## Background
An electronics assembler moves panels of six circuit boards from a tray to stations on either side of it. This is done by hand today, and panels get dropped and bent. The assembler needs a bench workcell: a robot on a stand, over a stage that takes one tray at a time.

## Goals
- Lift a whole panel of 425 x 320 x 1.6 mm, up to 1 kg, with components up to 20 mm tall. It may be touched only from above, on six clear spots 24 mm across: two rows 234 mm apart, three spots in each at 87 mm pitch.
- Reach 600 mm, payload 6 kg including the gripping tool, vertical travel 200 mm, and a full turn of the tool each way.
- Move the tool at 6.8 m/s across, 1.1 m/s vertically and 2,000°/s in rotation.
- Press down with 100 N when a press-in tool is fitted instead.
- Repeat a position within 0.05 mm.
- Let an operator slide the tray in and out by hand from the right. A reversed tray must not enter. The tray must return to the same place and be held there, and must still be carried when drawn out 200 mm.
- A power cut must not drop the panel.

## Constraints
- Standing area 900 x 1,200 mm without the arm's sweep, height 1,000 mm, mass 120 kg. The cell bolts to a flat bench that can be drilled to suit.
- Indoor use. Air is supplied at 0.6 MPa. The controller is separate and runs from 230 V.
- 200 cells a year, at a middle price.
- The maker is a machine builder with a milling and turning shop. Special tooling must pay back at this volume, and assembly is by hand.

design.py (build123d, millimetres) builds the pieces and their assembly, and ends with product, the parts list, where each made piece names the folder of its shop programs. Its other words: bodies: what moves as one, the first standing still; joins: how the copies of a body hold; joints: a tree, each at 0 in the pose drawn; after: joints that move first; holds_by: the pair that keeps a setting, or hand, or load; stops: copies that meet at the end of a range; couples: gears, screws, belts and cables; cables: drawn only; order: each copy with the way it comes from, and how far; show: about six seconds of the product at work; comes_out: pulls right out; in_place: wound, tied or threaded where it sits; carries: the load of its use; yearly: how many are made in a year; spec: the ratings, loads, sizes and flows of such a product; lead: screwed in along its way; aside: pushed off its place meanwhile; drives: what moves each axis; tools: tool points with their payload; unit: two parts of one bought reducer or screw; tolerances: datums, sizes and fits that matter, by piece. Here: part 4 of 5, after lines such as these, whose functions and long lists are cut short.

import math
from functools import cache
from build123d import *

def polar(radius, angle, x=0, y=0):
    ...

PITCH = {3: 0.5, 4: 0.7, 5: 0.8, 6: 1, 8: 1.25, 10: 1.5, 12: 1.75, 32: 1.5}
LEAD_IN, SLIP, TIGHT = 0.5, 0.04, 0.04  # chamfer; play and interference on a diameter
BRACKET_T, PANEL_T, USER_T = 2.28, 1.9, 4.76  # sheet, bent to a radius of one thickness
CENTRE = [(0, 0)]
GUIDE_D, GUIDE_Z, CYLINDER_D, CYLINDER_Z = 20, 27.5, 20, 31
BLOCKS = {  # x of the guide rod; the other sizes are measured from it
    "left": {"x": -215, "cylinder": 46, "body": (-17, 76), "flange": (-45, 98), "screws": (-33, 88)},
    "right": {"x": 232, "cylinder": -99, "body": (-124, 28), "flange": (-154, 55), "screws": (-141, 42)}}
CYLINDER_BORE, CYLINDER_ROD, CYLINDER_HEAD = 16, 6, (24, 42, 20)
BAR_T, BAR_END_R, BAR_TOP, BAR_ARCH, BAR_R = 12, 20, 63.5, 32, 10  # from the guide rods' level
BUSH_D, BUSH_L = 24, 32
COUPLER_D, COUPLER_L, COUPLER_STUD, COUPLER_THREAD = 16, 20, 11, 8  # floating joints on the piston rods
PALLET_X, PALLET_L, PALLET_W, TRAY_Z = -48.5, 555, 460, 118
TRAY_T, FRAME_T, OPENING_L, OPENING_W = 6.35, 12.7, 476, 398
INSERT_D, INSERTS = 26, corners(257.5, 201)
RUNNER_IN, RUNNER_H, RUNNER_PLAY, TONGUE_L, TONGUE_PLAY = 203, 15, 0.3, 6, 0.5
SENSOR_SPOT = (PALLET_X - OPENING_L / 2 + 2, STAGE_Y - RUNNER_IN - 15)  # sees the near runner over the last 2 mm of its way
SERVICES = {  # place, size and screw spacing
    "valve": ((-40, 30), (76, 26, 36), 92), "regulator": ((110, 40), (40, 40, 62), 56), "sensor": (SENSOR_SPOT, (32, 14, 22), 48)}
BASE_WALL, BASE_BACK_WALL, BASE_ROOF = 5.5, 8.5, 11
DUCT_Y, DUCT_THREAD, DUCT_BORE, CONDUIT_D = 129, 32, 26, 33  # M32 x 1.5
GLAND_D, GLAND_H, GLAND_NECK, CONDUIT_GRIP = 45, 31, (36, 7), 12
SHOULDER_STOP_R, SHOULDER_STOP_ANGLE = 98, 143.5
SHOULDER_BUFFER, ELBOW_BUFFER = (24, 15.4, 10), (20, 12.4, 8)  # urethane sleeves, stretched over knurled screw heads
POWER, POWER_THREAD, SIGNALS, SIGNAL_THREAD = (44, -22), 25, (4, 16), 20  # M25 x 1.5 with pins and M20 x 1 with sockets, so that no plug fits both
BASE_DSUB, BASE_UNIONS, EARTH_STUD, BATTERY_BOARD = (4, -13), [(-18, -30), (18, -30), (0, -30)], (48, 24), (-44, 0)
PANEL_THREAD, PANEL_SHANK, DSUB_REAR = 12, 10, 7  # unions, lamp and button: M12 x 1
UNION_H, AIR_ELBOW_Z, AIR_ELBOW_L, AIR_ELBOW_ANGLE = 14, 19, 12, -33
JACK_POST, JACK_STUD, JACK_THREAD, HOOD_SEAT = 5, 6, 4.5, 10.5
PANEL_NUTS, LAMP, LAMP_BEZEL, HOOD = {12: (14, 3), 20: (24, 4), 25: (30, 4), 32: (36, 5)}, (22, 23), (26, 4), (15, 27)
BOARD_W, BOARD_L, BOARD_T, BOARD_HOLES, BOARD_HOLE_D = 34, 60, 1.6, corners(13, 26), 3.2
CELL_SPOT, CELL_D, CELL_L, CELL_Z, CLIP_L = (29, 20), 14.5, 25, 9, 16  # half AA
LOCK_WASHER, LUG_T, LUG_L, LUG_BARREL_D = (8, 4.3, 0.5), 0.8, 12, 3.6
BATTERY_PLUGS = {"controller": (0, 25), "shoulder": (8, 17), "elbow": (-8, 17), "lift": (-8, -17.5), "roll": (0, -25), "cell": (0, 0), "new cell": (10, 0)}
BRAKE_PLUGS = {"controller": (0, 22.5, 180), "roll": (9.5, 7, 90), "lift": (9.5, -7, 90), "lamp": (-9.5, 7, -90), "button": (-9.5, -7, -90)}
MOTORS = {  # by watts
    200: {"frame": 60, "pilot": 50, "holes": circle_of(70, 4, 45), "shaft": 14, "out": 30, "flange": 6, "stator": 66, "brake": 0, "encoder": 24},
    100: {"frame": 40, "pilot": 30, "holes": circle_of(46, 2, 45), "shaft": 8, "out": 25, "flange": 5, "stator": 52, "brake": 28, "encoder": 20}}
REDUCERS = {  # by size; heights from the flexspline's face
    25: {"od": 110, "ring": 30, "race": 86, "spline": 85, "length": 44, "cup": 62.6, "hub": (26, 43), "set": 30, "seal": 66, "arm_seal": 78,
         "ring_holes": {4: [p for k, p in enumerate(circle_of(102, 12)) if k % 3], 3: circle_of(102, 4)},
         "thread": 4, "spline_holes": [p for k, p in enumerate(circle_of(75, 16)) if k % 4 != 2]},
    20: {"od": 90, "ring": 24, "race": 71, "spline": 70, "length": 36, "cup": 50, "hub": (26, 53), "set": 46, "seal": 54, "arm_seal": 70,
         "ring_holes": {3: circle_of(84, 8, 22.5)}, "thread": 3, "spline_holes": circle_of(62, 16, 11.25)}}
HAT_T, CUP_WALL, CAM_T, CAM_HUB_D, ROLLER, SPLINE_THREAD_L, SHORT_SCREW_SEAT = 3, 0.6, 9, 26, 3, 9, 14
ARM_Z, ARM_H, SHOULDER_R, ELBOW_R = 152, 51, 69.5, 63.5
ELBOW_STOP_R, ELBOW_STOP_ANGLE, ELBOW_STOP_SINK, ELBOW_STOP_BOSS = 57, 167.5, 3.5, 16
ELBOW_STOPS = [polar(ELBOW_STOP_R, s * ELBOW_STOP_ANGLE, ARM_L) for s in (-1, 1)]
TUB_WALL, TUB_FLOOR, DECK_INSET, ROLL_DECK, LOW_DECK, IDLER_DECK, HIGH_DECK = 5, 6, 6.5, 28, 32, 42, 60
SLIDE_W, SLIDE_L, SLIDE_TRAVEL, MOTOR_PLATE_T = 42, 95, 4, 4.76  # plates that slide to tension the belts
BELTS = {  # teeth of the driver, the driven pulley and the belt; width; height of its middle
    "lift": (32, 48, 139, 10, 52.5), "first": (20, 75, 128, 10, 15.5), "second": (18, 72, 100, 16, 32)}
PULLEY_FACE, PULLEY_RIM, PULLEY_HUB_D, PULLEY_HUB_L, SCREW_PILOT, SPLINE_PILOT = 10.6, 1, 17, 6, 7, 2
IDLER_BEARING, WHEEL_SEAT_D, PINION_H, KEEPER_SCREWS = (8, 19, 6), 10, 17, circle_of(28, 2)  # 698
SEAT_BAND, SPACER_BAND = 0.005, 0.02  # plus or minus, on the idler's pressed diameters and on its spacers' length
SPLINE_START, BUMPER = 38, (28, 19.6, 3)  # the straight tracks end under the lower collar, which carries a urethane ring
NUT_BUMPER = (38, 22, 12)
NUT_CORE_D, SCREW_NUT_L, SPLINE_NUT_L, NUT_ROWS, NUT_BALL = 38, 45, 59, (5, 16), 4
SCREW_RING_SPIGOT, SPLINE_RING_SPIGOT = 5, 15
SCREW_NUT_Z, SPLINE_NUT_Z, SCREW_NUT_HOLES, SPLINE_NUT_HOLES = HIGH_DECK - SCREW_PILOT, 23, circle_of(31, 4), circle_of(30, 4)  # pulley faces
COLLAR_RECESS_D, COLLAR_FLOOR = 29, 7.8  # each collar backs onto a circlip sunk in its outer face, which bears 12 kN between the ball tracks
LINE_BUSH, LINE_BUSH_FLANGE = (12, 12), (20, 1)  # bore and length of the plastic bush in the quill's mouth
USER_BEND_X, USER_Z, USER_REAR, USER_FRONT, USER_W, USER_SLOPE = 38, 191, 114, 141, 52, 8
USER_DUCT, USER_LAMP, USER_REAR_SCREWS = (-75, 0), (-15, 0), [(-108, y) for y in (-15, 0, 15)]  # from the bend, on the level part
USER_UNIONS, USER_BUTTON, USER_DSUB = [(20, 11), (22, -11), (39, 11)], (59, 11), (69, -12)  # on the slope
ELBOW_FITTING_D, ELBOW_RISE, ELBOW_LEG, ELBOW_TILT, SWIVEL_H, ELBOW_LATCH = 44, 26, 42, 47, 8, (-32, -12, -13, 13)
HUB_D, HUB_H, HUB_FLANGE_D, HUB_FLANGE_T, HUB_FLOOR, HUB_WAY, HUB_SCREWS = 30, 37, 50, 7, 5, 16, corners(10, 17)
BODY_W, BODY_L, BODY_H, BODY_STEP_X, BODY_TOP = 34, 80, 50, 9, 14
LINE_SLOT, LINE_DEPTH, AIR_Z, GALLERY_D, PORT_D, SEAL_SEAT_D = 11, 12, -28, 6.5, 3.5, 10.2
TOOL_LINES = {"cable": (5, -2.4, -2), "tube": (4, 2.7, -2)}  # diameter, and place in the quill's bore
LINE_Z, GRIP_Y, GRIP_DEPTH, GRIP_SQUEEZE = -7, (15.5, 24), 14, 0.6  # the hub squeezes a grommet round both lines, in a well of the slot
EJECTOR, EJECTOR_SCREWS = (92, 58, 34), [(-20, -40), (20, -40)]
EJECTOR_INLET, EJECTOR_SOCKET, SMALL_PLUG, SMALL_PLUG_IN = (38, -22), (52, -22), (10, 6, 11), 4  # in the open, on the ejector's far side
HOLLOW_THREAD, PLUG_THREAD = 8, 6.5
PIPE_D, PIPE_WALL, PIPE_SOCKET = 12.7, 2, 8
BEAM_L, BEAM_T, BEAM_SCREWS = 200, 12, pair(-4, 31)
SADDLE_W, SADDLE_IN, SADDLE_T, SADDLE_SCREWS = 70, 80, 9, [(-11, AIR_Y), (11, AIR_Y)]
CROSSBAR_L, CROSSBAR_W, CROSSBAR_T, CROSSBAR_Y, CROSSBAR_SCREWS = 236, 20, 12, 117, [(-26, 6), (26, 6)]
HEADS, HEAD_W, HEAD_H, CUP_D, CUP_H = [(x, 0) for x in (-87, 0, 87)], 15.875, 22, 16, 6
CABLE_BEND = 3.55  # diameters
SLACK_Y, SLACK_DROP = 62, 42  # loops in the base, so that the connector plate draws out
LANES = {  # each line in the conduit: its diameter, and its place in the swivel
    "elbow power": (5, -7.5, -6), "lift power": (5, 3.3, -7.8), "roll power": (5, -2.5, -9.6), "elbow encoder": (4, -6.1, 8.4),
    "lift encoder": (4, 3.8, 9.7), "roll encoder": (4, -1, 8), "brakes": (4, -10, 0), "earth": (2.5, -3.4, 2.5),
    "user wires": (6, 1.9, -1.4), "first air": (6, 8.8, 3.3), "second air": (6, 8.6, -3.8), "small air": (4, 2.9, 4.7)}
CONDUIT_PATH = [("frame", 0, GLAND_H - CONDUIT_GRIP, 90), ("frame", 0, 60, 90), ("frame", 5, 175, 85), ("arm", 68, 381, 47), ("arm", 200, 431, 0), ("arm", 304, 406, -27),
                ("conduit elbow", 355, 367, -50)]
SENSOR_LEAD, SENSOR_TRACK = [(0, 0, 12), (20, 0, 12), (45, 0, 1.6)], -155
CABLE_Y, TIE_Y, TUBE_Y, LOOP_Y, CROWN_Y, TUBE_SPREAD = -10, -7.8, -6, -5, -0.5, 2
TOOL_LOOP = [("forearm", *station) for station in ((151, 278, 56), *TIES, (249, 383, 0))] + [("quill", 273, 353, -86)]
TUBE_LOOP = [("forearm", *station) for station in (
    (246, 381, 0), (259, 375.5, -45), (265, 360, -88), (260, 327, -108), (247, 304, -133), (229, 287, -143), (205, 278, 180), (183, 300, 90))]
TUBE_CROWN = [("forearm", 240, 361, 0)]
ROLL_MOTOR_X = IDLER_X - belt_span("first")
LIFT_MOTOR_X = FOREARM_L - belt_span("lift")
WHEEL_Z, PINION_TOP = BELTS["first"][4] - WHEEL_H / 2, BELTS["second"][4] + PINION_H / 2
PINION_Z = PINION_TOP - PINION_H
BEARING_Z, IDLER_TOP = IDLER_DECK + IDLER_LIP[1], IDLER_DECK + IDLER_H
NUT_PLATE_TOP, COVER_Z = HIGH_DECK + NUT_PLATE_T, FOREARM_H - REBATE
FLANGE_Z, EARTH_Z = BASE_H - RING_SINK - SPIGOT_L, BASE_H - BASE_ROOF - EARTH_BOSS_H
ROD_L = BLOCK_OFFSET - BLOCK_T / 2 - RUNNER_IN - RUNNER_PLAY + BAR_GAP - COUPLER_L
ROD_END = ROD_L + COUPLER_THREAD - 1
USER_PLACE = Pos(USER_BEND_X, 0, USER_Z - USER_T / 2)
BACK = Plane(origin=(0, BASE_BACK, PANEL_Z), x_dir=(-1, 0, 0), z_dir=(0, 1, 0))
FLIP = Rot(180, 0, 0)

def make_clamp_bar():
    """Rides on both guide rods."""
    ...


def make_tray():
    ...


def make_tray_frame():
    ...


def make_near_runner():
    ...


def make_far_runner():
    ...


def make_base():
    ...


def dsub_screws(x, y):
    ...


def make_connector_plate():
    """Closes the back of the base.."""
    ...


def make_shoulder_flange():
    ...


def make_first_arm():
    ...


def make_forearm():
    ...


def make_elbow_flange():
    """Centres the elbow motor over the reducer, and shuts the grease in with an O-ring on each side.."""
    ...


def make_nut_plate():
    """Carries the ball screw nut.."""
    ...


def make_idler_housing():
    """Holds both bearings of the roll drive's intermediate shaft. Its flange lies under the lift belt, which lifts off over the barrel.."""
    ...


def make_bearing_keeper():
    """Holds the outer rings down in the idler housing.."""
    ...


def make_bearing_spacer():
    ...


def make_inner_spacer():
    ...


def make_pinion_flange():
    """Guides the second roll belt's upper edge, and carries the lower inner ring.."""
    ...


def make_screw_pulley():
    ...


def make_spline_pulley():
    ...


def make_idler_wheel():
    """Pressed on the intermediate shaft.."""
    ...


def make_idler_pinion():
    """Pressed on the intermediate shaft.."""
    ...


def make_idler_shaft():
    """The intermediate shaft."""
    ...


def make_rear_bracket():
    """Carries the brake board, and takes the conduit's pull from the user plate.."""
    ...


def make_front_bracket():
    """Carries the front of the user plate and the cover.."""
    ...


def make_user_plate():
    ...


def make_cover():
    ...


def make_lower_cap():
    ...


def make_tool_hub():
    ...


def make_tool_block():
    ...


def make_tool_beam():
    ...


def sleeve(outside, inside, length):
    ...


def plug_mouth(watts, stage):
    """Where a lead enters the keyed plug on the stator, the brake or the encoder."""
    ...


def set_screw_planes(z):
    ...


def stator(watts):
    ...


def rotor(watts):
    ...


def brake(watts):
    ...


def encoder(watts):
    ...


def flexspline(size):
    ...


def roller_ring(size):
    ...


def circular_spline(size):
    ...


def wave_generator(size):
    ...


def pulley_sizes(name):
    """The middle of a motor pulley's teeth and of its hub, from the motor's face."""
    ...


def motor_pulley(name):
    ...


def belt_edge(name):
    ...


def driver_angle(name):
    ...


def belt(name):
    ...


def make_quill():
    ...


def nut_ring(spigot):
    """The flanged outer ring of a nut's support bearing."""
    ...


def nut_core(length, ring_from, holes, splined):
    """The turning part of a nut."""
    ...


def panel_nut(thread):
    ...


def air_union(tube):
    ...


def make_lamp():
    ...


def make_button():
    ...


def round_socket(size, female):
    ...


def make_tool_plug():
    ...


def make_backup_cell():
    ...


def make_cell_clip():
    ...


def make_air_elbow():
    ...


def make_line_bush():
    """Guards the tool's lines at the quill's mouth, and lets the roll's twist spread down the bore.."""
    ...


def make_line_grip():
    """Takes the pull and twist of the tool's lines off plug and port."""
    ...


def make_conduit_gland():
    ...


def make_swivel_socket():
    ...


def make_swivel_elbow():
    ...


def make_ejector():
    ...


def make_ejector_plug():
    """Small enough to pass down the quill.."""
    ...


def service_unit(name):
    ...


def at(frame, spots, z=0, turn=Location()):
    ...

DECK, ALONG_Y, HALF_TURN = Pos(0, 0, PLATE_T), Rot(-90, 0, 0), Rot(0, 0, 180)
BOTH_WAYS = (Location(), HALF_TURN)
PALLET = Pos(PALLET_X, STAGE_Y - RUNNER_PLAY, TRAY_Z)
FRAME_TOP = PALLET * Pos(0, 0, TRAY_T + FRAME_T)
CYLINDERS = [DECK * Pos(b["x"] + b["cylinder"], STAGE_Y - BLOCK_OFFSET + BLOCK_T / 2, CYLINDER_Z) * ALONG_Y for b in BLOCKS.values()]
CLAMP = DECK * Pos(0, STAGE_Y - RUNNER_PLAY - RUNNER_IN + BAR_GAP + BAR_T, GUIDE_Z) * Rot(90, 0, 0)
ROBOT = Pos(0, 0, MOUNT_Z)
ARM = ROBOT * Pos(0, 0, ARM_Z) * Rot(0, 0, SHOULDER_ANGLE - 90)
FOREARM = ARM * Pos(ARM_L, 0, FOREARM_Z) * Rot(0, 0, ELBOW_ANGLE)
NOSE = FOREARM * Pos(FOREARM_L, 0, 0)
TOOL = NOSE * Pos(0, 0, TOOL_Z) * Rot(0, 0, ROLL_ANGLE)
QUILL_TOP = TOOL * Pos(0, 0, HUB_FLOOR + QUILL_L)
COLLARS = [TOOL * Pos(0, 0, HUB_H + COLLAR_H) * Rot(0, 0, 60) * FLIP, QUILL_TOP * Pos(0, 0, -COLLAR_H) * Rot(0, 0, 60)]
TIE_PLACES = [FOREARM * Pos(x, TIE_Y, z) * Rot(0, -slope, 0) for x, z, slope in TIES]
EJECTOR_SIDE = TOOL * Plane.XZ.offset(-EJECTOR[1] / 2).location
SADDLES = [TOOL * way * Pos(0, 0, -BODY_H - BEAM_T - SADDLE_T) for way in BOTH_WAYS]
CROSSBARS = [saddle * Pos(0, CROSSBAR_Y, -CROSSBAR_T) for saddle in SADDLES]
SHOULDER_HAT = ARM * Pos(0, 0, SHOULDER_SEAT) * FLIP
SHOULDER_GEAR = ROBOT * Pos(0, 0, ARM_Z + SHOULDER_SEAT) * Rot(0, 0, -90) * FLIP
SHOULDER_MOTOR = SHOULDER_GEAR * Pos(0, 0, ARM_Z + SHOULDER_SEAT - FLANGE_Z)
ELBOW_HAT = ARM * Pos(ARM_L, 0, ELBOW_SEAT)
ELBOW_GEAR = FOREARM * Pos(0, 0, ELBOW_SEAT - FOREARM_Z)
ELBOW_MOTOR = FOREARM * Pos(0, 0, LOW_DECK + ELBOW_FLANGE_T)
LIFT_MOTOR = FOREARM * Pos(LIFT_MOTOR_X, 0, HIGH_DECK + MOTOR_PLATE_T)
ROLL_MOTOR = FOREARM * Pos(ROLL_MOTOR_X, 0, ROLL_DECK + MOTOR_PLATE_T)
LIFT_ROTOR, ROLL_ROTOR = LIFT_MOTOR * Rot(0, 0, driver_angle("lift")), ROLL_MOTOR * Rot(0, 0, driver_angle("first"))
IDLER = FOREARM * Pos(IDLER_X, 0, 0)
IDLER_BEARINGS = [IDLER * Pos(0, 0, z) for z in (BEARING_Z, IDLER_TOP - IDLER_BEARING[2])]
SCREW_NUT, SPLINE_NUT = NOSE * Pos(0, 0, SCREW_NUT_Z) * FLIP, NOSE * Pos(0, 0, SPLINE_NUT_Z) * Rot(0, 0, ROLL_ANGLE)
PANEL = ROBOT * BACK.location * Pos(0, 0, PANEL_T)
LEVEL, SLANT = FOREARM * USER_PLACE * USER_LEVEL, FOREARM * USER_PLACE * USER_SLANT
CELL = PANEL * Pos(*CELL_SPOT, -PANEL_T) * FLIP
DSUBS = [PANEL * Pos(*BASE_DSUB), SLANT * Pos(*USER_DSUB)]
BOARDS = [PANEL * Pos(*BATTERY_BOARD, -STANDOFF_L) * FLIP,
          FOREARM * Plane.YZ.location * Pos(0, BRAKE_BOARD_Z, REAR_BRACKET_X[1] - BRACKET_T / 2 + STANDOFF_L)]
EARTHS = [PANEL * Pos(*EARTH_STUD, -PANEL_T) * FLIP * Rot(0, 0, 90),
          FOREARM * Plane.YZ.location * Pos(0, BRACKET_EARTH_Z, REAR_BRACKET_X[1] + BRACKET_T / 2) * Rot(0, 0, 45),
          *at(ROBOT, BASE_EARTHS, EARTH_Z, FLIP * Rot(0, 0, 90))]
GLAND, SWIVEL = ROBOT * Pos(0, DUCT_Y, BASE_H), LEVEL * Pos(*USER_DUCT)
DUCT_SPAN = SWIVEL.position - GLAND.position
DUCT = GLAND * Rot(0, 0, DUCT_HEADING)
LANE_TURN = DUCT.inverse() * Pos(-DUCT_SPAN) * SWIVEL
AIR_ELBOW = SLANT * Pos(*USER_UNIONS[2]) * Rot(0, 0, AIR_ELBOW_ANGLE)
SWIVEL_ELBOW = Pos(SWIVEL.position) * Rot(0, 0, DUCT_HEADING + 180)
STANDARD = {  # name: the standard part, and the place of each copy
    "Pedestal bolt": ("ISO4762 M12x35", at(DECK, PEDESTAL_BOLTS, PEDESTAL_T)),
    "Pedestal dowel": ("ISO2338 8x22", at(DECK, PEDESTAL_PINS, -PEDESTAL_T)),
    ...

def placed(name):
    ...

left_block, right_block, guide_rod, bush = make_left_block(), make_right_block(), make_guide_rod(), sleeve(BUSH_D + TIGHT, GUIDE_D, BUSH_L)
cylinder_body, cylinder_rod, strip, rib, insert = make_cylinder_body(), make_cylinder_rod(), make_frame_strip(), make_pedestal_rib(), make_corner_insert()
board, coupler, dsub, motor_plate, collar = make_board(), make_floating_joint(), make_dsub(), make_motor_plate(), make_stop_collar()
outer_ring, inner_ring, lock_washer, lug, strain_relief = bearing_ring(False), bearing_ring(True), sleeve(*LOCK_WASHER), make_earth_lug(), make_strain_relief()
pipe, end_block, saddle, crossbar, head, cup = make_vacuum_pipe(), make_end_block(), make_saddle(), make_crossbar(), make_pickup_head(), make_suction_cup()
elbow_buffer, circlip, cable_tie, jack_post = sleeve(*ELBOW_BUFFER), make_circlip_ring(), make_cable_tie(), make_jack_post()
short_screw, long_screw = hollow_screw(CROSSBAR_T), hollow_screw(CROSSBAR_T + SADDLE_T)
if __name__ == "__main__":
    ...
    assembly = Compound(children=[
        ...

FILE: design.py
        *[place * Pos(0, 0, ROD_L) * coupler for place in CYLINDERS],  # Floating joint
        CLAMP * make_clamp_bar(),  # Clamp bar-1
        *[CLAMP * Pos(b["x"], 0, (BAR_T - BUSH_L) / 2) * bush for b in BLOCKS.values()],  # Guide bush
        DECK * Pos(*SERVICES["valve"][0]) * service_unit("valve"),  # Clamp valve-1
        DECK * Pos(*SERVICES["regulator"][0]) * service_unit("regulator"),  # Filter regulator-1
        DECK * Pos(*SERVICES["sensor"][0]) * service_unit("sensor"),  # Pallet sensor-1
        PALLET * make_tray(),  # Tray-1
        PALLET * Pos(0, 0, TRAY_T) * make_tray_frame(),  # Tray frame-1
        *[FRAME_TOP * way * Pos(0, -PALLET_W / 2) * strip for way in BOTH_WAYS],  # Frame strip
        PALLET * Pos(0, -RUNNER_IN, -RUNNER_H) * make_near_runner(),  # Near runner-1
        PALLET * HALF_TURN * Pos(0, -RUNNER_IN, -RUNNER_H) * make_far_runner(),  # Far runner-1
        *[place * insert for place in at(PALLET, INSERTS, TRAY_T)],  # Corner insert
        ROBOT * make_base(),  # Base-1
        ROBOT * BACK.location * make_connector_plate(),  # Connector plate-1
        PANEL * Pos(*POWER) * round_socket(POWER_THREAD, False),  # Power socket-1
        PANEL * Pos(*SIGNALS) * round_socket(SIGNAL_THREAD, True),  # Signal socket-1
        PANEL * Pos(*POWER, -PANEL_T) * FLIP * panel_nut(POWER_THREAD),  # Power socket nut-1
        PANEL * Pos(*SIGNALS, -PANEL_T) * FLIP * panel_nut(SIGNAL_THREAD),  # Signal socket nut-1
        *[place * dsub for place in DSUBS],  # D-sub socket
        *[place * jack_post for frame in DSUBS for place in at(frame, dsub_screws(0, 0), 1)],  # Jack post
        CELL * make_cell_clip(),  # Cell clip-1
        CELL * make_backup_cell(),  # Backup cell-1
        *[place * air_union(6) for place in at(PANEL, BASE_UNIONS[:2]) + at(SLANT, USER_UNIONS[:2])],  # Large air union
        *[place * air_union(4) for place in at(PANEL, BASE_UNIONS[2:]) + at(SLANT, USER_UNIONS[2:])],  # Small air union
        *[place * panel_nut(PANEL_THREAD) for place in at(PANEL, BASE_UNIONS, -PANEL_T, FLIP)],  # Base panel nut
        BOARDS[0] * board,  # Battery board-1
        GLAND * make_conduit_gland(),  # Conduit gland-1
        ROBOT * Pos(0, 0, FLANGE_Z) * make_shoulder_flange(),  # Shoulder flange-1
        SHOULDER_MOTOR * stator(200),  # Shoulder stator-1
        SHOULDER_MOTOR * rotor(200),  # Shoulder rotor-1
        SHOULDER_MOTOR * encoder(200),  # Shoulder encoder-1
        SHOULDER_GEAR * wave_generator(25),  # Shoulder wave generator-1
        SHOULDER_GEAR * circular_spline(25),  # Shoulder circular spline-1
        SHOULDER_HAT * flexspline(25),  # Shoulder flexspline-1
        SHOULDER_HAT * roller_ring(25),  # Shoulder roller bearing-1
        ARM * make_first_arm(),  # First arm-1
        ARM * Pos(SHOULDER_STOP_R, 0) * FLIP * sleeve(*SHOULDER_BUFFER),  # Shoulder buffer-1
        *[place * elbow_buffer for place in at(ARM, ELBOW_STOPS, ARM_H - ELBOW_STOP_SINK)],  # Elbow buffer
        ELBOW_HAT * flexspline(20),  # Elbow flexspline-1
        ELBOW_HAT * roller_ring(20),  # Elbow roller bearing-1
        ELBOW_GEAR * circular_spline(20),  # Elbow circular spline-1
        ELBOW_GEAR * wave_generator(20),  # Elbow wave generator-1
        FOREARM * make_forearm(),  # Forearm-1
        FOREARM * Pos(0, 0, LOW_DECK) * make_elbow_flange(),  # Elbow flange-1
        ELBOW_MOTOR * stator(200),  # Elbow stator-1
        ELBOW_MOTOR * rotor(200),  # Elbow rotor-1
        ELBOW_MOTOR * encoder(200),  # Elbow encoder-1
        LIFT_MOTOR * Pos(0, 0, -MOTOR_PLATE_T) * HALF_TURN * motor_plate,  # Motor plate-1
        LIFT_MOTOR * stator(100),  # Lift stator-1
        LIFT_ROTOR * rotor(100),  # Lift rotor-1
        LIFT_MOTOR * brake(100),  # Lift brake-1
        LIFT_MOTOR * encoder(100),  # Lift encoder-1
        LIFT_ROTOR * motor_pulley("lift"),  # Lift motor pulley-1
        FOREARM * Pos(LIFT_MOTOR_X, 0, belt_edge("lift")) * belt("lift"),  # Lift belt-1
        ROLL_MOTOR * Pos(0, 0, -MOTOR_PLATE_T) * motor_plate,  # Motor plate-2
        ROLL_MOTOR * stator(100),  # Roll stator-1
        ROLL_ROTOR * rotor(100),  # Roll rotor-1
        ROLL_MOTOR * brake(100),  # Roll brake-1
        ROLL_MOTOR * encoder(100),  # Roll encoder-1
        ROLL_ROTOR * motor_pulley("first"),  # Roll motor pulley-1
        FOREARM * Pos(ROLL_MOTOR_X, 0, belt_edge("first")) * belt("first"),  # First roll belt-1
        IDLER * Pos(0, 0, belt_edge("second")) * belt("second"),  # Second roll belt-1
        IDLER * Pos(0, 0, IDLER_DECK) * make_idler_housing(),  # Idler housing-1
        *[place * outer_ring for place in IDLER_BEARINGS],  # Idler bearing outer ring
        *[place * inner_ring for place in IDLER_BEARINGS],  # Idler bearing inner ring
        IDLER_BEARINGS[0] * Pos(0, 0, IDLER_BEARING[2]) * make_bearing_spacer(),  # Bearing spacer-1
        IDLER_BEARINGS[0] * Pos(0, 0, IDLER_BEARING[2]) * make_inner_spacer(),  # Inner spacer-1
        IDLER * Pos(0, 0, PINION_TOP) * make_pinion_flange(),  # Pinion flange-1
        IDLER * Pos(0, 0, IDLER_TOP) * make_bearing_keeper(),  # Bearing keeper-1
        IDLER * Pos(0, 0, WHEEL_Z) * make_idler_shaft(),  # Idler shaft-1
        IDLER * Pos(0, 0, PINION_Z) * Rot(0, 0, driver_angle("second")) * make_idler_pinion(),  # Idler pinion-1
        IDLER * Pos(0, 0, WHEEL_Z) * make_idler_wheel(),  # Idler wheel-1
        NOSE * Pos(0, 0, HIGH_DECK) * make_nut_plate(),  # Nut plate-1
        NOSE * Pos(0, 0, NUT_PLATE_TOP) * nut_ring(SCREW_RING_SPIGOT),  # Screw nut bearing-1
        SCREW_NUT * nut_core(SCREW_NUT_L, NUT_PLATE_TOP - SCREW_RING_SPIGOT - SCREW_NUT_Z, SCREW_NUT_HOLES, False),  # Ball screw nut-1
        SCREW_NUT * make_screw_pulley(),  # Screw pulley-1
        NOSE * FLIP * nut_ring(SPLINE_RING_SPIGOT),  # Spline nut bearing-1
        SPLINE_NUT * nut_core(SPLINE_NUT_L, SPLINE_NUT_Z - SPLINE_RING_SPIGOT, SPLINE_NUT_HOLES, True),  # Ball spline nut-1
        SPLINE_NUT * make_spline_pulley(),  # Spline pulley-1
        TOOL * Pos(0, 0, HUB_FLOOR) * make_quill(),  # Quill-1
        *[place * collar for place in COLLARS],  # Stop collar
        *[place * Pos(0, 0, COLLAR_FLOOR) * Rot(0, 0, 90) * circlip for place in COLLARS],  # Quill circlip
        COLLARS[0] * FLIP * sleeve(*BUMPER),  # Quill bumper-1
        NOSE * Pos(0, 0, SCREW_NUT_Z + SCREW_NUT_L) * sleeve(*NUT_BUMPER),  # Nut bumper-1
        QUILL_TOP * make_line_bush(),  # Line bush-1
        *[place * cable_tie for place in TIE_PLACES],  # Cable tie
        NOSE * make_lower_cap(),  # Lower cap-1
        FOREARM * make_rear_bracket(),  # Rear bracket-1
        FOREARM * make_front_bracket(),  # Front bracket-1
        BOARDS[1] * board,  # Brake board-1
        FOREARM * Pos(0, 0, COVER_Z) * make_cover(),  # Cover-1
        FOREARM * USER_PLACE * make_user_plate(),  # User plate-1
        LEVEL * Pos(*USER_LAMP) * make_lamp(),  # Lamp-1
        SLANT * Pos(*USER_BUTTON) * make_button(),  # Brake button-1
        *[place * panel_nut(PANEL_THREAD) for place in at(SLANT, USER_UNIONS + [USER_BUTTON], -USER_T, FLIP) + at(LEVEL, [USER_LAMP], -USER_T, FLIP)],  # User panel nut
        DSUBS[1] * make_tool_plug(),  # Tool plug-1
        AIR_ELBOW * make_air_elbow(),  # Air elbow-1
        *[place * lock_washer for place in EARTHS],  # Earth lock washer
        *[place * Pos(0, 0, LOCK_WASHER[2]) * lug for place in EARTHS],  # Earth lug
        *[place * strain_relief for place in (DUCT * Rot(0, 180, 0) * LANE_TURN, SWIVEL * Pos(0, 0, -PANEL_SHANK))],  # Strain relief
        SWIVEL * make_swivel_socket(),  # Swivel socket-1
        SWIVEL_ELBOW * make_swivel_elbow(),  # Swivel elbow-1
        SWIVEL * Pos(0, 0, -USER_T) * FLIP * panel_nut(DUCT_THREAD),  # Swivel nut-1
        TOOL * make_tool_hub(),  # Tool hub-1
        TOOL * make_tool_block(),  # Tool block-1
        TOOL * make_line_grip(),  # Line grip-1
        TOOL * make_ejector(),  # Vacuum ejector-1
        EJECTOR_SIDE * Pos(*EJECTOR_SOCKET) * make_ejector_plug(),  # Ejector plug-1
        *[TOOL * way * Pos(0, BODY_L / 2 - PIPE_SOCKET + LEAD_IN, AIR_Z) * ALONG_Y * pipe for way in BOTH_WAYS],  # Vacuum pipe
        *[TOOL * way * Pos(0, 0, -BODY_H) * end_block for way in BOTH_WAYS],  # End block
        TOOL * Pos(0, 0, -BODY_H - BEAM_T) * make_tool_beam(),  # Tool beam-1
        *[place * saddle for place in SADDLES],  # Saddle
        *[place * crossbar for place in CROSSBARS],  # Crossbar
        *[place * head for c in CROSSBARS for place in at(c, HEADS, -HEAD_H)],  # Pickup head
        *[place * cup for c in CROSSBARS for place in at(c, HEADS, -HEAD_H)],  # Suction cup
        *[place * short_screw for c in CROSSBARS for place in at(c, HEADS[::2], CROSSBAR_T)],  # Short hollow screw
        *[c * Pos(0, 0, CROSSBAR_T + SADDLE_T) * long_screw for c in CROSSBARS],  # Long hollow screw
        *placed("Pedestal bolt"),  # Pedestal bolt
        *placed("Pedestal dowel"),  # Pedestal dowel
        *placed("Foot dowel"),  # Foot dowel
        *placed("Block screw"),  # Block screw
        *placed("Rail screw"),  # Rail screw
        *placed("Guide set screw"),  # Guide set screw
        *placed("Post screw"),  # Post screw
        *placed("Datum stop"),  # Datum stop
        *placed("Cylinder screw"),  # Cylinder screw
        *placed("Rod nut"),  # Rod nut
        *placed("Service screw"),  # Service screw
        *placed("Frame screw"),  # Frame screw
        *placed("Frame washer"),  # Frame washer
        *placed("Frame nut"),  # Frame nut
        *placed("Runner screw"),  # Runner screw
        *placed("Strip screw"),  # Strip screw
        *placed("Foot washer"),  # Foot washer
        *placed("Foot screw"),  # Foot screw
        *placed("Shoulder stop screw"),  # Shoulder stop screw
        *placed("Shoulder flange screw"),  # Shoulder flange screw
        *placed("Shoulder spline screw"),  # Shoulder spline screw
        *placed("Shoulder motor screw"),  # Shoulder motor screw
        *placed("Shoulder set screw"),  # Shoulder set screw
        *placed("Shoulder long screw"),  # Shoulder long screw
        *placed("Shoulder short screw"),  # Shoulder short screw
        *placed("Shoulder motor O-ring"),  # Shoulder motor O-ring
        *placed("Shoulder spline O-ring"),  # Shoulder spline O-ring
        *placed("Shoulder arm O-ring"),  # Shoulder arm O-ring
        *placed("Elbow arm O-ring"),  # Elbow arm O-ring
        *placed("Elbow spline O-ring"),  # Elbow spline O-ring
        *placed("Elbow flange O-ring"),  # Elbow flange O-ring
        *placed("Elbow motor O-ring"),  # Elbow motor O-ring
        *placed("Elbow ring washer"),  # Elbow ring washer
        *placed("Elbow ring screw"),  # Elbow ring screw
        *placed("Elbow spline screw"),  # Elbow spline screw
        *placed("Elbow flange washer"),  # Elbow flange washer
        *placed("Elbow flange screw"),  # Elbow flange screw
        *placed("Elbow motor screw"),  # Elbow motor screw
        *placed("Elbow set screw"),  # Elbow set screw
        *placed("Elbow stop screw"),  # Elbow stop screw
        *placed("Elbow buffer screw"),  # Elbow buffer screw
        *placed("Shoulder buffer screw"),  # Shoulder buffer screw
        *placed("Lift motor screw"),  # Lift motor screw
        *placed("Roll motor screw"),  # Roll motor screw
        *placed("Lift set screw"),  # Lift set screw
        *placed("Roll set screw"),  # Roll set screw
        *placed("Lift plate washer"),  # Lift plate washer
        *placed("Lift plate screw"),  # Lift plate screw
        *placed("Roll plate washer"),  # Roll plate washer
        *placed("Roll plate screw"),  # Roll plate screw
        *placed("Idler washer"),  # Idler washer
        *placed("Idler screw"),  # Idler screw
        *placed("Idler shaft washer"),  # Idler shaft washer
        *placed("Idler shaft screw"),  # Idler shaft screw
        *placed("Keeper screw"),  # Keeper screw
        *placed("Nut plate screw"),  # Nut plate screw
        *placed("Upper ring screw"),  # Upper ring screw
        *placed("Lower ring screw"),  # Lower ring screw
        *placed("Upper pulley screw"),  # Upper pulley screw
        *placed("Lower pulley screw"),  # Lower pulley screw
        *placed("Collar screw"),  # Collar screw
        *placed("Cap screw"),  # Cap screw
        *placed("Rear bracket screw"),  # Rear bracket screw
        *placed("Front bracket screw"),  # Front bracket screw
        *placed("Rear clinch nut"),  # Rear clinch nut
        *placed("Front clinch nut"),  # Front clinch nut
        *placed("User plate screw"),  # User plate screw
        *placed("Cover washer"),  # Cover washer
        *placed("Cover screw"),  # Cover screw
        *placed("Panel screw"),  # Panel screw
        *placed("Earth screw"),  # Earth screw
        *placed("Earth nut"),  # Earth nut
        *placed("Base earth screw"),  # Base earth screw
        *placed("Jack post nut"),  # Jack post nut
        *placed("Plug screw"),  # Plug screw
        *placed("Battery board standoff"),  # Battery board standoff
        *placed("Brake board standoff"),  # Brake board standoff
        *placed("Battery board screw"),  # Battery board screw
        *placed("Brake board screw"),  # Brake board screw
        *placed("Hub set screw"),  # Hub set screw
        *placed("Hub screw"),  # Hub screw
        *placed("Ejector screw"),  # Ejector screw
        *placed("Beam screw"),  # Beam screw
        *placed("Saddle screw"),  # Saddle screw
        *placed("Crossbar screw"),  # Crossbar screw
        *placed("Saddle plug"),  # Saddle plug
        *placed("Crossbar plug"),  # Crossbar plug
        *placed("Beam O-ring"),  # Beam O-ring
        *placed("Saddle O-ring"),  # Saddle O-ring
        *placed("Ejector O-ring"),  # Ejector O-ring
        *placed("Crossbar O-ring"),  # Crossbar O-ring
        *placed("Head O-ring"),  # Head O-ring
    ])


# ---- Cables and tubes
def point(frame, x=0, y=0, z=0):
    return list((frame * Pos(x, y, z)).position)


def heading(frame, x, y, z):
    return list((Vector(point(frame, x, y, z)) - frame.position).normalized())


def within(frame, *spots):
    return [point(frame, *spot) for spot in spots]


def laid(body, d, *spots):
    """A run from corner to corner, with each corner bent round."""
    spots = [Vector(spot) for spot in spots]
    ways = [(b - a).normalized() for a, b in zip(spots, spots[1:])]
    run = [(spots[0], ways[0])]
    for corner, before, after in zip(spots[1:], ways, ways[1:]):
        half, radius = math.radians(before.get_angle(after)) / 2, CABLE_BEND * d
        start, inward = corner - before * radius * math.tan(half), (after - before * after.dot(before)).normalized()
        steps = 1 + (half > 0.4) + (half > 0.95)
        for turn in (2 * half * k / steps for k in range(steps + 1)):
            run.append((start + (before * math.sin(turn) + inward * (1 - math.cos(turn))) * radius, before * math.cos(turn) + inward * math.sin(turn)))
    return [[body, list(spot), list(way)] for spot, way in [*run, (spots[-1], ways[-1])]]


def curve(frame, stations, across=0, outward=0):
    """A run in the frame's x-z plane, through stations of body, x, z and slope."""
    return [[body, point(frame * Pos(x, across, z) * Rot(0, -slope, 0), 0, 0, outward), heading(frame * Rot(0, -slope, 0), 1, 0, 0)] for body, x, z, slope in stations]


def cable(d, colour, *runs):
    return {"d": d, "finish": f"{colour} rubber", "through": [station for run in runs for station in run]}


def on_elbow_leg(along):
    return "conduit elbow", *polar(along, 90 + ELBOW_TILT, math.hypot(DUCT_SPAN.X, DUCT_SPAN.Y), DUCT_SPAN.Z + ELBOW_RISE), ELBOW_TILT - 90


def harness(name, colour, start, level, *end):
    """A line from the base through the conduit, in its own lane there, and down to a level in the forearm."""
    d, *lane = LANES[name]
    outward, across, _ = point(LANE_TURN, *lane)
    x, y, z = point(DUCT, -outward, across)
    under = z - SLACK_DROP + DUCT_Y - y
    slack = [(start[-1][0], SLACK_Y, start[-1][2]), (x, SLACK_Y, under), (x, y, under), (x, y, z)]
    return cable(d, colour, laid("frame", d, *start[:-1], *slack),
                 curve(DUCT, [*CONDUIT_PATH, on_elbow_leg(ELBOW_LEG), on_elbow_leg(ELBOW_RISE / 2 + 2)], across, outward),
                 laid("forearm", d, *within(SWIVEL, (*lane, ELBOW_RISE / 2 - 2), (*lane, level - USER_Z)), *end))


def from_panel(spot, dx=0, dy=0, depth=PANEL_SHANK, straight=26):
    return within(PANEL * Pos(*spot), (dx, dy, -depth), (dx, dy, -PANEL_SHANK - straight))


def to_lug(number, straight=10):
    return within(EARTHS[number] * Pos(LUG_L, 0, LOCK_WASHER[2] + LUG_BARREL_D / 2), (straight, 0, 0), (0, 0, 0))


def from_battery_board(name):
    return within(BOARDS[0] * Pos(*BATTERY_PLUGS[name]), (0, 0, BOARD_T), (0, 0, 26))


def from_brake_board(name, straight, dx=0):
    x, y, angle = BRAKE_PLUGS[name]
    return within(BOARDS[1] * Pos(x, y, BOARD_T + 2.4) * Rot(0, 0, angle), (dx, 0, 0), (dx, -straight, 0))


def to_motor(frame, watts, stage, straight=20):
    return within(frame * Pos(*plug_mouth(watts, stage)), (-straight, 0, 0), (0, 0, 0))


def to_user_plate(spot, straight, dx=0, depth=PANEL_SHANK, frame=SLANT):
    return within(frame * Pos(*spot), (dx, 0, -depth - straight), (dx, 0, -depth))


def down_the_quill(name, reach, port, proud):
    """Through the bush, down the bore, out through the grip in the tool block's slot, and round to a port on the ejector."""
    d, *lane = TOOL_LINES[name]
    return laid("quill", d, point(QUILL_TOP, *lane, LINE_BUSH_FLANGE[1]), *within(TOOL, (*lane, LINE_Z), (lane[0], reach, LINE_Z), (port[0], reach, port[1])),
                point(EJECTOR_SIDE, *port, -proud))


def service_port(name, side, *spots):
    """Places off a stage unit's side, which faces that many degrees from +x."""
    place, (length, width, _), _ = SERVICES[name]
    return within(DECK * Pos(*place) * Rot(0, 0, side) * Pos((width if side % 180 else length) / 2), *spots)


def clamp_hose(cylinder, side, port):
    head = cylinder * Pos(CYLINDER_HEAD[0] / 2, 8 - 16 * port, CYLINDER_HEAD[2] / 2)
    outlet, track, floor = 26 * side + 6 * port, 18 + 6 * port, CYLINDER_Z - 2.1
    return cable(4, "blue", laid("frame", 4, *service_port("valve", -90, (0, outlet, 10), (17, outlet, 10)),
                                 *within(cylinder * Pos(CYLINDER_HEAD[0] / 2 + track, floor), (0, 0, 400), (0, 0, 38)), *within(head, (track, 0, 0), (0, 0, 0))))


CABLES = [
    cable(CONDUIT_D, "black", curve(DUCT, [*CONDUIT_PATH, on_elbow_leg(ELBOW_LEG), on_elbow_leg(ELBOW_LEG - CONDUIT_GRIP)])),
    # Motor power
    cable(5, "black", laid("frame", 5, *from_panel(POWER, 0, -6), *within(ROBOT, (-62, 30, 5), (62, 125, 5)), *to_motor(SHOULDER_MOTOR, 200, "stator", 40))),
    harness("elbow power", "black", from_panel(POWER, 6, -2), 172, *to_motor(ELBOW_MOTOR, 200, "stator", 32)),
    harness("lift power", "black", from_panel(POWER, -6, -2), 139, point(FOREARM, 36, -24.5, 139), *to_motor(LIFT_MOTOR, 100, "stator", 40)),
    harness("roll power", "black", from_panel(POWER), 133, point(FOREARM, 42, -34, 133), *to_motor(ROLL_MOTOR, 100, "stator", 28)),
    # Encoders
    cable(5, "grey", laid("frame", 5, *from_panel(SIGNALS), *from_battery_board("controller")[::-1])),
    cable(4, "grey", laid("frame", 4, *from_battery_board("shoulder"), *within(ROBOT, (62, 30, 12), (-62, 120, 12)), *to_motor(SHOULDER_MOTOR, 200, "encoder", 40))),
    harness("elbow encoder", "grey", from_battery_board("elbow"), 172, *to_motor(ELBOW_MOTOR, 200, "encoder", 30)),
    harness("lift encoder", "grey", from_battery_board("lift"), 155, *to_motor(LIFT_MOTOR, 100, "encoder", 100)),
    harness("roll encoder", "grey", from_battery_board("roll"), 137, point(FOREARM, 34, 24.5, 137), *to_motor(ROLL_MOTOR, 100, "encoder")),
    *[cable(1.5, colour, laid("frame", 1.5, *within(CELL * Pos(0, end * CELL_L / 2, CELL_Z), (0, 0, 0), (0, 6 * end, 0), (0, 6 * end, 13)),
                              *within(BOARDS[0] * Pos(*BATTERY_PLUGS["cell"]), (end, 0, 18), (end, 0, BOARD_T)))) for colour, end in (("red", -1), ("black", 1))],
    # Brakes, release button and lamp
    harness("brakes", "grey", from_panel(POWER, -3, 5), 172, *from_brake_board("controller", 20)[::-1]),
    cable(3, "yellow", laid("forearm", 3, *from_brake_board("roll", 24), point(FOREARM, 35, 34, 106), *to_motor(ROLL_MOTOR, 100, "brake"))),
    cable(3, "yellow", laid("forearm", 3, *from_brake_board("lift", 24), *within(FOREARM, (60, 34, 93), (88, 34, 133)), *to_motor(LIFT_MOTOR, 100, "brake", 13))),
    *[cable(1.5, colour, laid("forearm", 1.5, *from_brake_board("lamp", 20 + pin, pin), *within(FOREARM, (-53, -30 - pin, 162 + pin), (-15, -24 - pin, 162 + pin)),
                              *to_user_plate(USER_LAMP, 18, 2 * pin, frame=LEVEL))) for colour, pin in (("red", -1), ("black", 1))],
    cable(3, "grey", laid("forearm", 3, *from_brake_board("button", 27), *within(FOREARM, (-53, -37, 162), (0, -30, 162), (40, 0, 162), (78, 0, 157)),
                          *to_user_plate(USER_BUTTON, 16))),
    # Protective earth, each wire with lugs of its own: power socket to base, and base to connector plate and to forearm
    cable(2.5, "green", laid("frame", 2.5, *from_panel(POWER, 4, 5, straight=90), *to_lug(4, 30))),
    cable(2.5, "green", laid("frame", 2.5, *to_lug(0)[::-1], point(EARTHS[0], LUG_L + 10, 0, 90), *to_lug(3, 40))),
    harness("earth", "green", to_lug(2)[::-1], 172, point(EARTHS[1], LUG_L + 16, 0, 16), *to_lug(1)),
    # User wires and air
    harness("user wires", "grey", from_panel(BASE_DSUB, depth=DSUB_REAR), 144, *to_user_plate(USER_DSUB, 31, -8, DSUB_REAR)),
    harness("first air", "blue", from_panel(BASE_UNIONS[1]), 152, *to_user_plate(USER_UNIONS[0], 26)),
    harness("second air", "white", from_panel(BASE_UNIONS[0]), 152, *to_user_plate(USER_UNIONS[1], 26)),
    harness("small air", "blue", from_panel(BASE_UNIONS[2]), 145, *to_user_plate(USER_UNIONS[2], 31)),
    # The tool's cable, and its air tube, whose loop passes the lower tie twice and hangs from it
    cable(5, "black", curve(DSUBS[1], [("forearm", 0, HOOD[1], 90)]), curve(FOREARM, TOOL_LOOP, CABLE_Y), down_the_quill("cable", 60, EJECTOR_SOCKET, SMALL_PLUG[2] - SMALL_PLUG_IN)),
    cable(4, "black", laid("forearm", 4, *within(AIR_ELBOW * Pos(AIR_ELBOW_L, 0, AIR_ELBOW_Z), (0, 0, 0), (13, 0, 0), (17, 0, 22))),
          curve(FOREARM, TOOL_LOOP[:3], TUBE_Y, TUBE_SPREAD), curve(FOREARM, TUBE_LOOP, LOOP_Y), curve(FOREARM, TOOL_LOOP[1:2], TUBE_Y, -TUBE_SPREAD),
          curve(FOREARM, TUBE_CROWN, CROWN_Y), down_the_quill("tube", 54, EJECTOR_INLET, 3)),
    # Stage
    *[clamp_hose(cylinder, side, port) for cylinder, side in zip(CYLINDERS, (-1, 1)) for port in (0, 1)],
    cable(6, "blue", laid("frame", 6, *service_port("regulator", 180, (0, 8, 16)), *service_port("valve", 0, (0, 2, 16)))),
    cable(3, "grey", laid("frame", 3, *service_port("sensor", 0, *SENSOR_LEAD), *within(DECK, (SENSOR_TRACK, SENSOR_SPOT[1], 1.6), (SENSOR_TRACK, -150, 1.6)),
                          *service_port("valve", -90, (17, -33, 10), (0, -33, 10))))]


# ---- The product
ALUMINIUM, EXTRUDED, CAST, STEEL, SHEET = "aluminium 6061-T6", "aluminium 6063-T6", "aluminium A356", "mild steel S235", "steel DC01"
LAMINATE, BRIGHT, WHITE = "phenolic laminate", "aluminium", "white paint"

MADE = {
    "Common plate": (ALUMINIUM, BRIGHT), "Pedestal foot": (STEEL, WHITE), "Pedestal column": (STEEL, WHITE), "Pedestal top": (STEEL, WHITE),
    "Pedestal rib": (STEEL, WHITE), "Left block": (ALUMINIUM, BRIGHT), "Right block": (ALUMINIUM, BRIGHT), "Clamp bar": (ALUMINIUM, BRIGHT),
    "Near rail": (EXTRUDED, BRIGHT), "Far rail": (EXTRUDED, BRIGHT), "Near post": (EXTRUDED, BRIGHT), "Far post": (EXTRUDED, BRIGHT),
    "Tray": (LAMINATE, "#3a3a3a plastic"), "Tray frame": (LAMINATE, "#f08c22 plastic"), "Frame strip": (LAMINATE, "#f08c22 plastic"),
    "Near runner": ("acetal (POM)", "black plastic"), "Far runner": ("acetal (POM)", "black plastic"), "Corner insert": ("free-cutting steel 11SMnPb30", "blackened steel"),
    "Base": (CAST, WHITE), "First arm": (CAST, WHITE), "Forearm": (CAST, WHITE), "Shoulder flange": (ALUMINIUM, BRIGHT), "Elbow flange": (ALUMINIUM, BRIGHT),
    "Connector plate": (SHEET, "zinc steel"), "User plate": (STEEL, "zinc steel"), "Motor plate": (STEEL, "zinc steel"),
    "Rear bracket": (SHEET, "zinc steel"), "Front bracket": (SHEET, "zinc steel"), "Bearing keeper": (SHEET, "zinc steel"),
    "Battery board": ("FR4", "green plastic"), "Brake board": ("FR4", "green plastic"),
    "Idler housing": (ALUMINIUM, BRIGHT), "Bearing spacer": (ALUMINIUM, BRIGHT), "Idler shaft": ("steel C45", "blackened steel"),
    "Inner spacer": (ALUMINIUM, BRIGHT), "Pinion flange": (ALUMINIUM, BRIGHT), "Idler wheel": (ALUMINIUM, BRIGHT), "Idler pinion": (ALUMINIUM, BRIGHT),
    "Nut plate": (ALUMINIUM, BRIGHT), "Screw pulley": (ALUMINIUM, BRIGHT), "Spline pulley": (ALUMINIUM, BRIGHT), "Stop collar": ("stainless steel 303", "stainless steel"),
    "Cover": ("ABS", "white plastic"), "Lower cap": ("ABS", "#1238a8 plastic"),
    "Tool hub": (ALUMINIUM, "black anodised"), "Tool block": (ALUMINIUM, BRIGHT), "Vacuum pipe": (ALUMINIUM, BRIGHT), "End block": (ALUMINIUM, BRIGHT),
    "Tool beam": (ALUMINIUM, BRIGHT), "Saddle": (ALUMINIUM, BRIGHT), "Crossbar": (EXTRUDED, BRIGHT), "Pickup head": (ALUMINIUM, BRIGHT)}
COPIES = {"Corner insert": 4, "Large air union": 4, "Base panel nut": 3, "User panel nut": 5, "Pickup head": 6, "Suction cup": 6, "Short hollow screw": 4,
          **dict.fromkeys(("Left block", "Right block", "Guide rod", "Guide bush", "Cylinder body", "Cylinder rod", "Frame strip", "Pedestal rib", "Floating joint",
                           "Quill circlip", "Cable tie", "Elbow buffer", "Motor plate", "Idler bearing outer ring", "Idler bearing inner ring", "Stop collar", "Vacuum pipe",
                           "End block", "Saddle", "Crossbar", "Long hollow screw", "Strain relief"), 2),
          **dict.fromkeys(("Earth lock washer", "Earth lug"), len(EARTHS)),
          **{name: len(places) for name, (_, places) in STANDARD.items()}}
UP, DOWN, AFT, FORE = [0, 0, 1], [0, 0, -1], [0, 1, 0], [0, -1, 0]


def every(*names):
    """All copies of the pieces named; a name with a number is that copy alone."""
    return [copy for name in names for copy in ([name] if name[-1].isdigit() or name[0] == "@" else [f"{name}-{k + 1}" for k in range(COPIES.get(name, 1))])]


def close_seats(*seats):
    """Diameters on a piece's axis, each with a height on it, that are held close for a press fit."""
    return {"features": [{"at": [0, 0, z], "d": d, "size": [-SEAT_BAND, SEAT_BAND], "ra": 0.8} for d, z in seats]}


def bought(name, material, finish, grams, threads=()):
    return {"bought": name, "material": material, "finish": finish, "grams": grams, "threads": list(threads)}


def thread(male, d, z0, z1, spots=CENTRE, pitch=None, plane=Plane.XY):
    return [{"male": male, "d": d, "pitch": pitch or PITCH[d], "from": point(plane.location, x, y, z0), "to": point(plane.location, x, y, z1)} for x, y in spots]


def set_threads(z, bore_d, hub_d):
    return [t for plane in set_screw_planes(z) for t in thread(False, 4, hub_d / 2, bore_d / 2, plane=plane)]


def motor_pieces(joint, watts):
    name = {200: "AC servo motor 200 W 200 V 1.5 A, 0.64 N m, 60 frame, with absolute encoder and oil seal",
            100: "AC servo motor 100 W 200 V 1.1 A, 0.32 N m, 40 frame, with absolute encoder and 24 V 7 W spring brake"}[watts]
    grams = {200: {"stator": 560, "rotor": 230, "encoder": 50}, 100: {"stator": 270, "rotor": 120, "brake": 180, "encoder": 30}}[watts]
    looks = {"stator": ("steel", "black paint"), "rotor": ("steel", "bright steel"), "brake": ("steel", "grey paint"), "encoder": ("PBT-GF30", "black plastic")}
    return {f"{joint} {part}": bought(name, *looks[part], mass) for part, mass in grams.items()}


def reducer_pieces(joint, size, ratio, torque, grams):
    name, gear = f"strain wave reducer, hat type {size} with crossed roller bearing, {ratio} to 1, {torque} N m", REDUCERS[size]
    threads = {"circular spline": thread(False, gear["thread"], gear["length"], gear["length"] - SPLINE_THREAD_L, gear["spline_holes"]), "roller bearing": [],
               "flexspline": [], "wave generator": set_threads(gear["set"], MOTORS[200]["shaft"], CAM_HUB_D)}
    return {f"{joint} {part}": bought(name, "alloy steel", "bright steel", mass, tapped) for (part, tapped), mass in zip(threads.items(), grams)}


SHOULDER_RATIO, ELBOW_RATIO = 80, 50
QUILL_UNIT = "ball screw spline 20 x 20, hollow, 405 long, with two circlip grooves and two rotary nuts in sealed bearings"
AIR_CYLINDER = "air cylinder, bore 16, stroke 10, double acting, head flange with both ports"
SWIVEL_UNIT = "swivel elbow for 33 mm corrugated conduit, M32x1.5"
PANEL_MALE = thread(True, PANEL_THREAD, 0, -PANEL_SHANK, pitch=1)
BOUGHT = {
    **motor_pieces("Shoulder", 200), **motor_pieces("Elbow", 200), **motor_pieces("Lift", 100), **motor_pieces("Roll", 100),
    **reducer_pieces("Shoulder", 25, SHOULDER_RATIO, 63, (560, 520, 130, 140)), **reducer_pieces("Elbow", 20, ELBOW_RATIO, 25, (340, 290, 80, 110)),
    "Quill": bought(QUILL_UNIT, "hardened steel", "chrome", 450),
    "Screw nut bearing": bought(QUILL_UNIT, "hardened steel", "bright steel", 150),
    "Spline nut bearing": bought(QUILL_UNIT, "hardened steel", "bright steel", 130),
    "Ball screw nut": bought(QUILL_UNIT, "hardened steel", "bright steel", 240, thread(False, 4, 0, -SPLINE_THREAD_L, SCREW_NUT_HOLES)),
    "Ball spline nut": bought(QUILL_UNIT, "hardened steel", "bright steel", 200, thread(False, 4, 0, -SPLINE_THREAD_L, SPLINE_NUT_HOLES)),
    **{piece: bought(f"timing pulley 3GT, {BELTS[name][0]} teeth, 10 mm belt, bore 8", "aluminium", BRIGHT, grams,
                     set_threads(pulley_sizes(name)[1], MOTORS[100]["shaft"], PULLEY_HUB_D))
       for piece, name, grams in (("Lift motor pulley", "lift", 25), ("Roll motor pulley", "first", 10))},
    **{piece: {**bought(f"timing belt 3GT, {BELTS[name][3]} wide, endless, {BELTS[name][2]} teeth", "rubber", "black rubber", 9), "flexible": True}
       for piece, name in (("Lift belt", "lift"), ("First roll belt", "first"), ("Second roll belt", "second"))},
    "Idler bearing outer ring": {"bought": "BEARING 698"}, "Idler bearing inner ring": {"bought": "BEARING 698"},
    "Shoulder buffer": bought("urethane sleeve 24 x 15.4 x 10", "TPU", "black rubber", 3.2),
    "Elbow buffer": bought("urethane sleeve 20 x 12.4 x 8", "TPU", "black rubber", 1.9),
    "Quill bumper": bought("urethane ring 28 x 19.6 x 3", "TPU", "light grey rubber", 1.1),
    "Nut bumper": bought("urethane ring 38 x 22 x 12, 80 Shore A", "TPU", "black rubber", 11),
    "Quill circlip": bought("shaft circlip DIN 471 20 x 1.2, groove 19 x 1.3", "spring steel", "blackened steel", 1.3),
    "Line bush": bought("flanged plain bush 12 x 14 x 12, flange 20, plastic", "PA6", "dark grey plastic", 1),
    "Line grip": bought("slit strain relief grommet, square, for a 5 mm and a 4 mm line", "rubber", "black rubber", 1.2),
    "Cable tie": {**bought("cable tie 2.5 x 100, nylon, 80 N", "PA6", "black plastic", 0.3), "flexible": True},
    "Power socket": bought("circular panel connector, keyed, 24 pins with leading earth, 250 V 7 A, M25x1.5", "brass", "nickel", 55,
                           thread(True, POWER_THREAD, 0, -PANEL_SHANK, pitch=1.5)),
    "Signal socket": bought("circular panel connector, keyed, female, screened, 12 poles, 60 V 2 A, M20x1", "brass", "nickel", 35, thread(True, SIGNAL_THREAD, 0, -PANEL_SHANK, pitch=1)),
    "Power socket nut": bought("panel nut M25x1.5", "brass", "nickel", 10, thread(False, POWER_THREAD, 0, PANEL_NUTS[POWER_THREAD][1], pitch=1.5)),
    "Signal socket nut": bought("panel nut M20x1", "brass", "nickel", 6, thread(False, SIGNAL_THREAD, 0, PANEL_NUTS[SIGNAL_THREAD][1], pitch=1)),
    "Ejector plug": bought("latching plug, keyed, 4 poles, 2 mm pitch", "PA6", "white plastic", 0.6),
    **dict.fromkeys(("Base panel nut", "User panel nut"), bought("panel nut M12x1", "brass", "nickel", 1.5, thread(False, PANEL_THREAD, 0, PANEL_NUTS[PANEL_THREAD][1], pitch=1))),
    "D-sub socket": bought("D-sub socket, 15 poles", "steel", "nickel", 10),
    "Tool plug": bought("D-sub plug with hood, 15 poles", "ABS", "light grey plastic", 20),
    "Large air union": bought("push-in bulkhead union for 6 mm tube, M12x1", "brass", "chrome", 14, PANEL_MALE),
    "Small air union": bought("push-in bulkhead union for 4 mm tube, M12x1", "brass", "chrome", 14, PANEL_MALE),
    "Jack post": bought("D-sub jack post M3", "brass", "nickel", 1, thread(True, 3, 0, -JACK_STUD) + thread(False, 3, JACK_POST, JACK_POST - JACK_THREAD)),
    "Backup cell": bought("primary cell ER14250, 3.6 V 1.2 Ah, with leads and plug", "steel", "purple plastic", 10),
    "Cell clip": bought("self-adhesive nylon clip for 14.5 mm", "PA6", "white plastic", 1.5),
    "Air elbow": bought("plug-in elbow for 4 mm tube", "brass", "chrome", 6),
    "Earth lock washer": bought("serrated lock washer 4.3 x 8, DIN 6798", "spring steel", "zinc steel", 0.2),
    "Earth lug": bought("crimp ring terminal M4", "copper", "nickel", 0.7),
    "Strain relief": bought("slit multi-hole strain relief grommet for an M32 fitting", "rubber", "black rubber", 4),
    "Lamp": bought("LED indicator lamp 24 V 0.5 W, M12x1", "brass", "chrome", 20, PANEL_MALE),
    "Brake button": bought("push button, momentary, 24 V 2 A, M12x1", "brass", "chrome", 12, PANEL_MALE),
    "Conduit gland": bought("straight fitting for 33 mm corrugated conduit, M32x1.5", "PA6", "black plastic", 28, thread(True, DUCT_THREAD, 0, -BASE_ROOF)),
    "Swivel socket": bought(SWIVEL_UNIT, "PA6", "black plastic", 16, thread(True, DUCT_THREAD, 0, -PANEL_SHANK)),
    "Swivel elbow": bought(SWIVEL_UNIT, "PA6", "black plastic", 55),
    "Swivel nut": bought("lock nut M32x1.5", "brass", "nickel", 13, thread(False, DUCT_THREAD, 0, PANEL_NUTS[DUCT_THREAD][1])),
    "Vacuum ejector": bought("vacuum ejector with normally open 24 V 1 W valve and vacuum switch", "aluminium", "black paint", 260,
                             thread(False, 4, BODY_STEP_X, BODY_STEP_X + 10, EJECTOR_SCREWS, plane=Plane.YZ)),
    "Suction cup": bought("vacuum suction cup 16 mm, flat, silicone, M5 male", "silicone", "light grey rubber", 3, thread(True, 5, 0, 5)),
    **{piece: bought(f"hollow screw M5x{grip + HOLLOW_THREAD}", "steel", "blackened steel", 9, thread(True, 5, 2 - grip, -grip - HOLLOW_THREAD))
       for piece, grip in (("Short hollow screw", CROSSBAR_T), ("Long hollow screw", CROSSBAR_T + SADDLE_T))},
    "Guide rod": bought("precision shaft 20 f7 x 566, hardened and ground", "hardened steel", "chrome", 1390),
    "Guide bush": bought("sintered bronze bush 20 x 24 x 32", "sintered bronze", "bronze", 30),
    "Cylinder body": bought(AIR_CYLINDER, "stainless steel", "chrome", 110),
    "Cylinder rod": bought(AIR_CYLINDER, "stainless steel", "chrome", 25, thread(True, CYLINDER_ROD, ROD_L - 10, ROD_END)),
    "Floating joint": bought("floating joint M6 for a 16 mm cylinder", "steel", "nickel", 22,
                             thread(False, CYLINDER_ROD, 0, COUPLER_THREAD) + thread(True, CYLINDER_ROD, COUPLER_L, COUPLER_L + COUPLER_STUD)),
    "Clamp valve": bought("solenoid valve 5/2, 24 V 1 W, on a sub-base with M12 plug and a sensor input", "aluminium", "light grey paint", 130),
    "Filter regulator": bought("filter regulator, 0.5 MPa, 6 mm tube", "aluminium", "light grey paint", 150),
    "Pallet sensor": bought("photoelectric sensor, 0.5 mm spot, background suppressed beyond 64 mm, 24 V", "PBT-GF30", "black plastic", 15),
    **{name: {"bought": size} for name, (size, _) in STANDARD.items()},
    **{f"{name} screw": {"bought": STANDARD[f"{name} screw"][0], "finish": "zinc steel"} for name in ("Block", "Rail", "Frame", "Runner", "Strip", "Foot", "Shoulder stop", "Hub")},
    **dict.fromkeys(("Elbow ring washer", "Elbow flange washer"), bought("small washer 3.2 x 6 x 0.5", "steel", "zinc steel", 0.1))}


def put(way, travel, *names):
    return {"put": every(*names), "from": way, "travel": travel}


def fit(*names):
    """Standard parts, each along its own axis."""
    steps = []
    for name in names:
        ways = {}
        for copy in every(name):
            piece, number = copy.rsplit("-", 1)
            size, places = STANDARD[piece]
            ways.setdefault(tuple(round(v, 4) + 0 for v in heading(places[int(number) - 1], *UP)), []).append(copy)
        steps += [put(list(way), float([*size.split("x"), 15][1]) + 4, *copies) for way, copies in ways.items()]
    return steps


def hang(belt_name):
    return {"put": every(belt_name), "in_place": "wound"}


def group(name, first, *steps):
    return {"group": name, "steps": [{"put": every(*first)}, *steps]}


def earth_stud(number):
    return [*fit(f"Earth screw-{number}"), *(put(heading(EARTHS[number - 1], *UP), 12, f"Earth {piece}-{number}") for piece in ("lock washer", "lug", "nut"))]


def motor_copies(joint):
    return [piece for piece in BOUGHT if piece in [f"{joint} {part}" for part in ("stator", "rotor", "brake", "encoder")]]


def hinge(name, on, frame, **more):
    return {"name": name, "type": "hinge", "on": on, "moves": more.pop("moves", name), "at": point(frame), "axis": UP, **more}
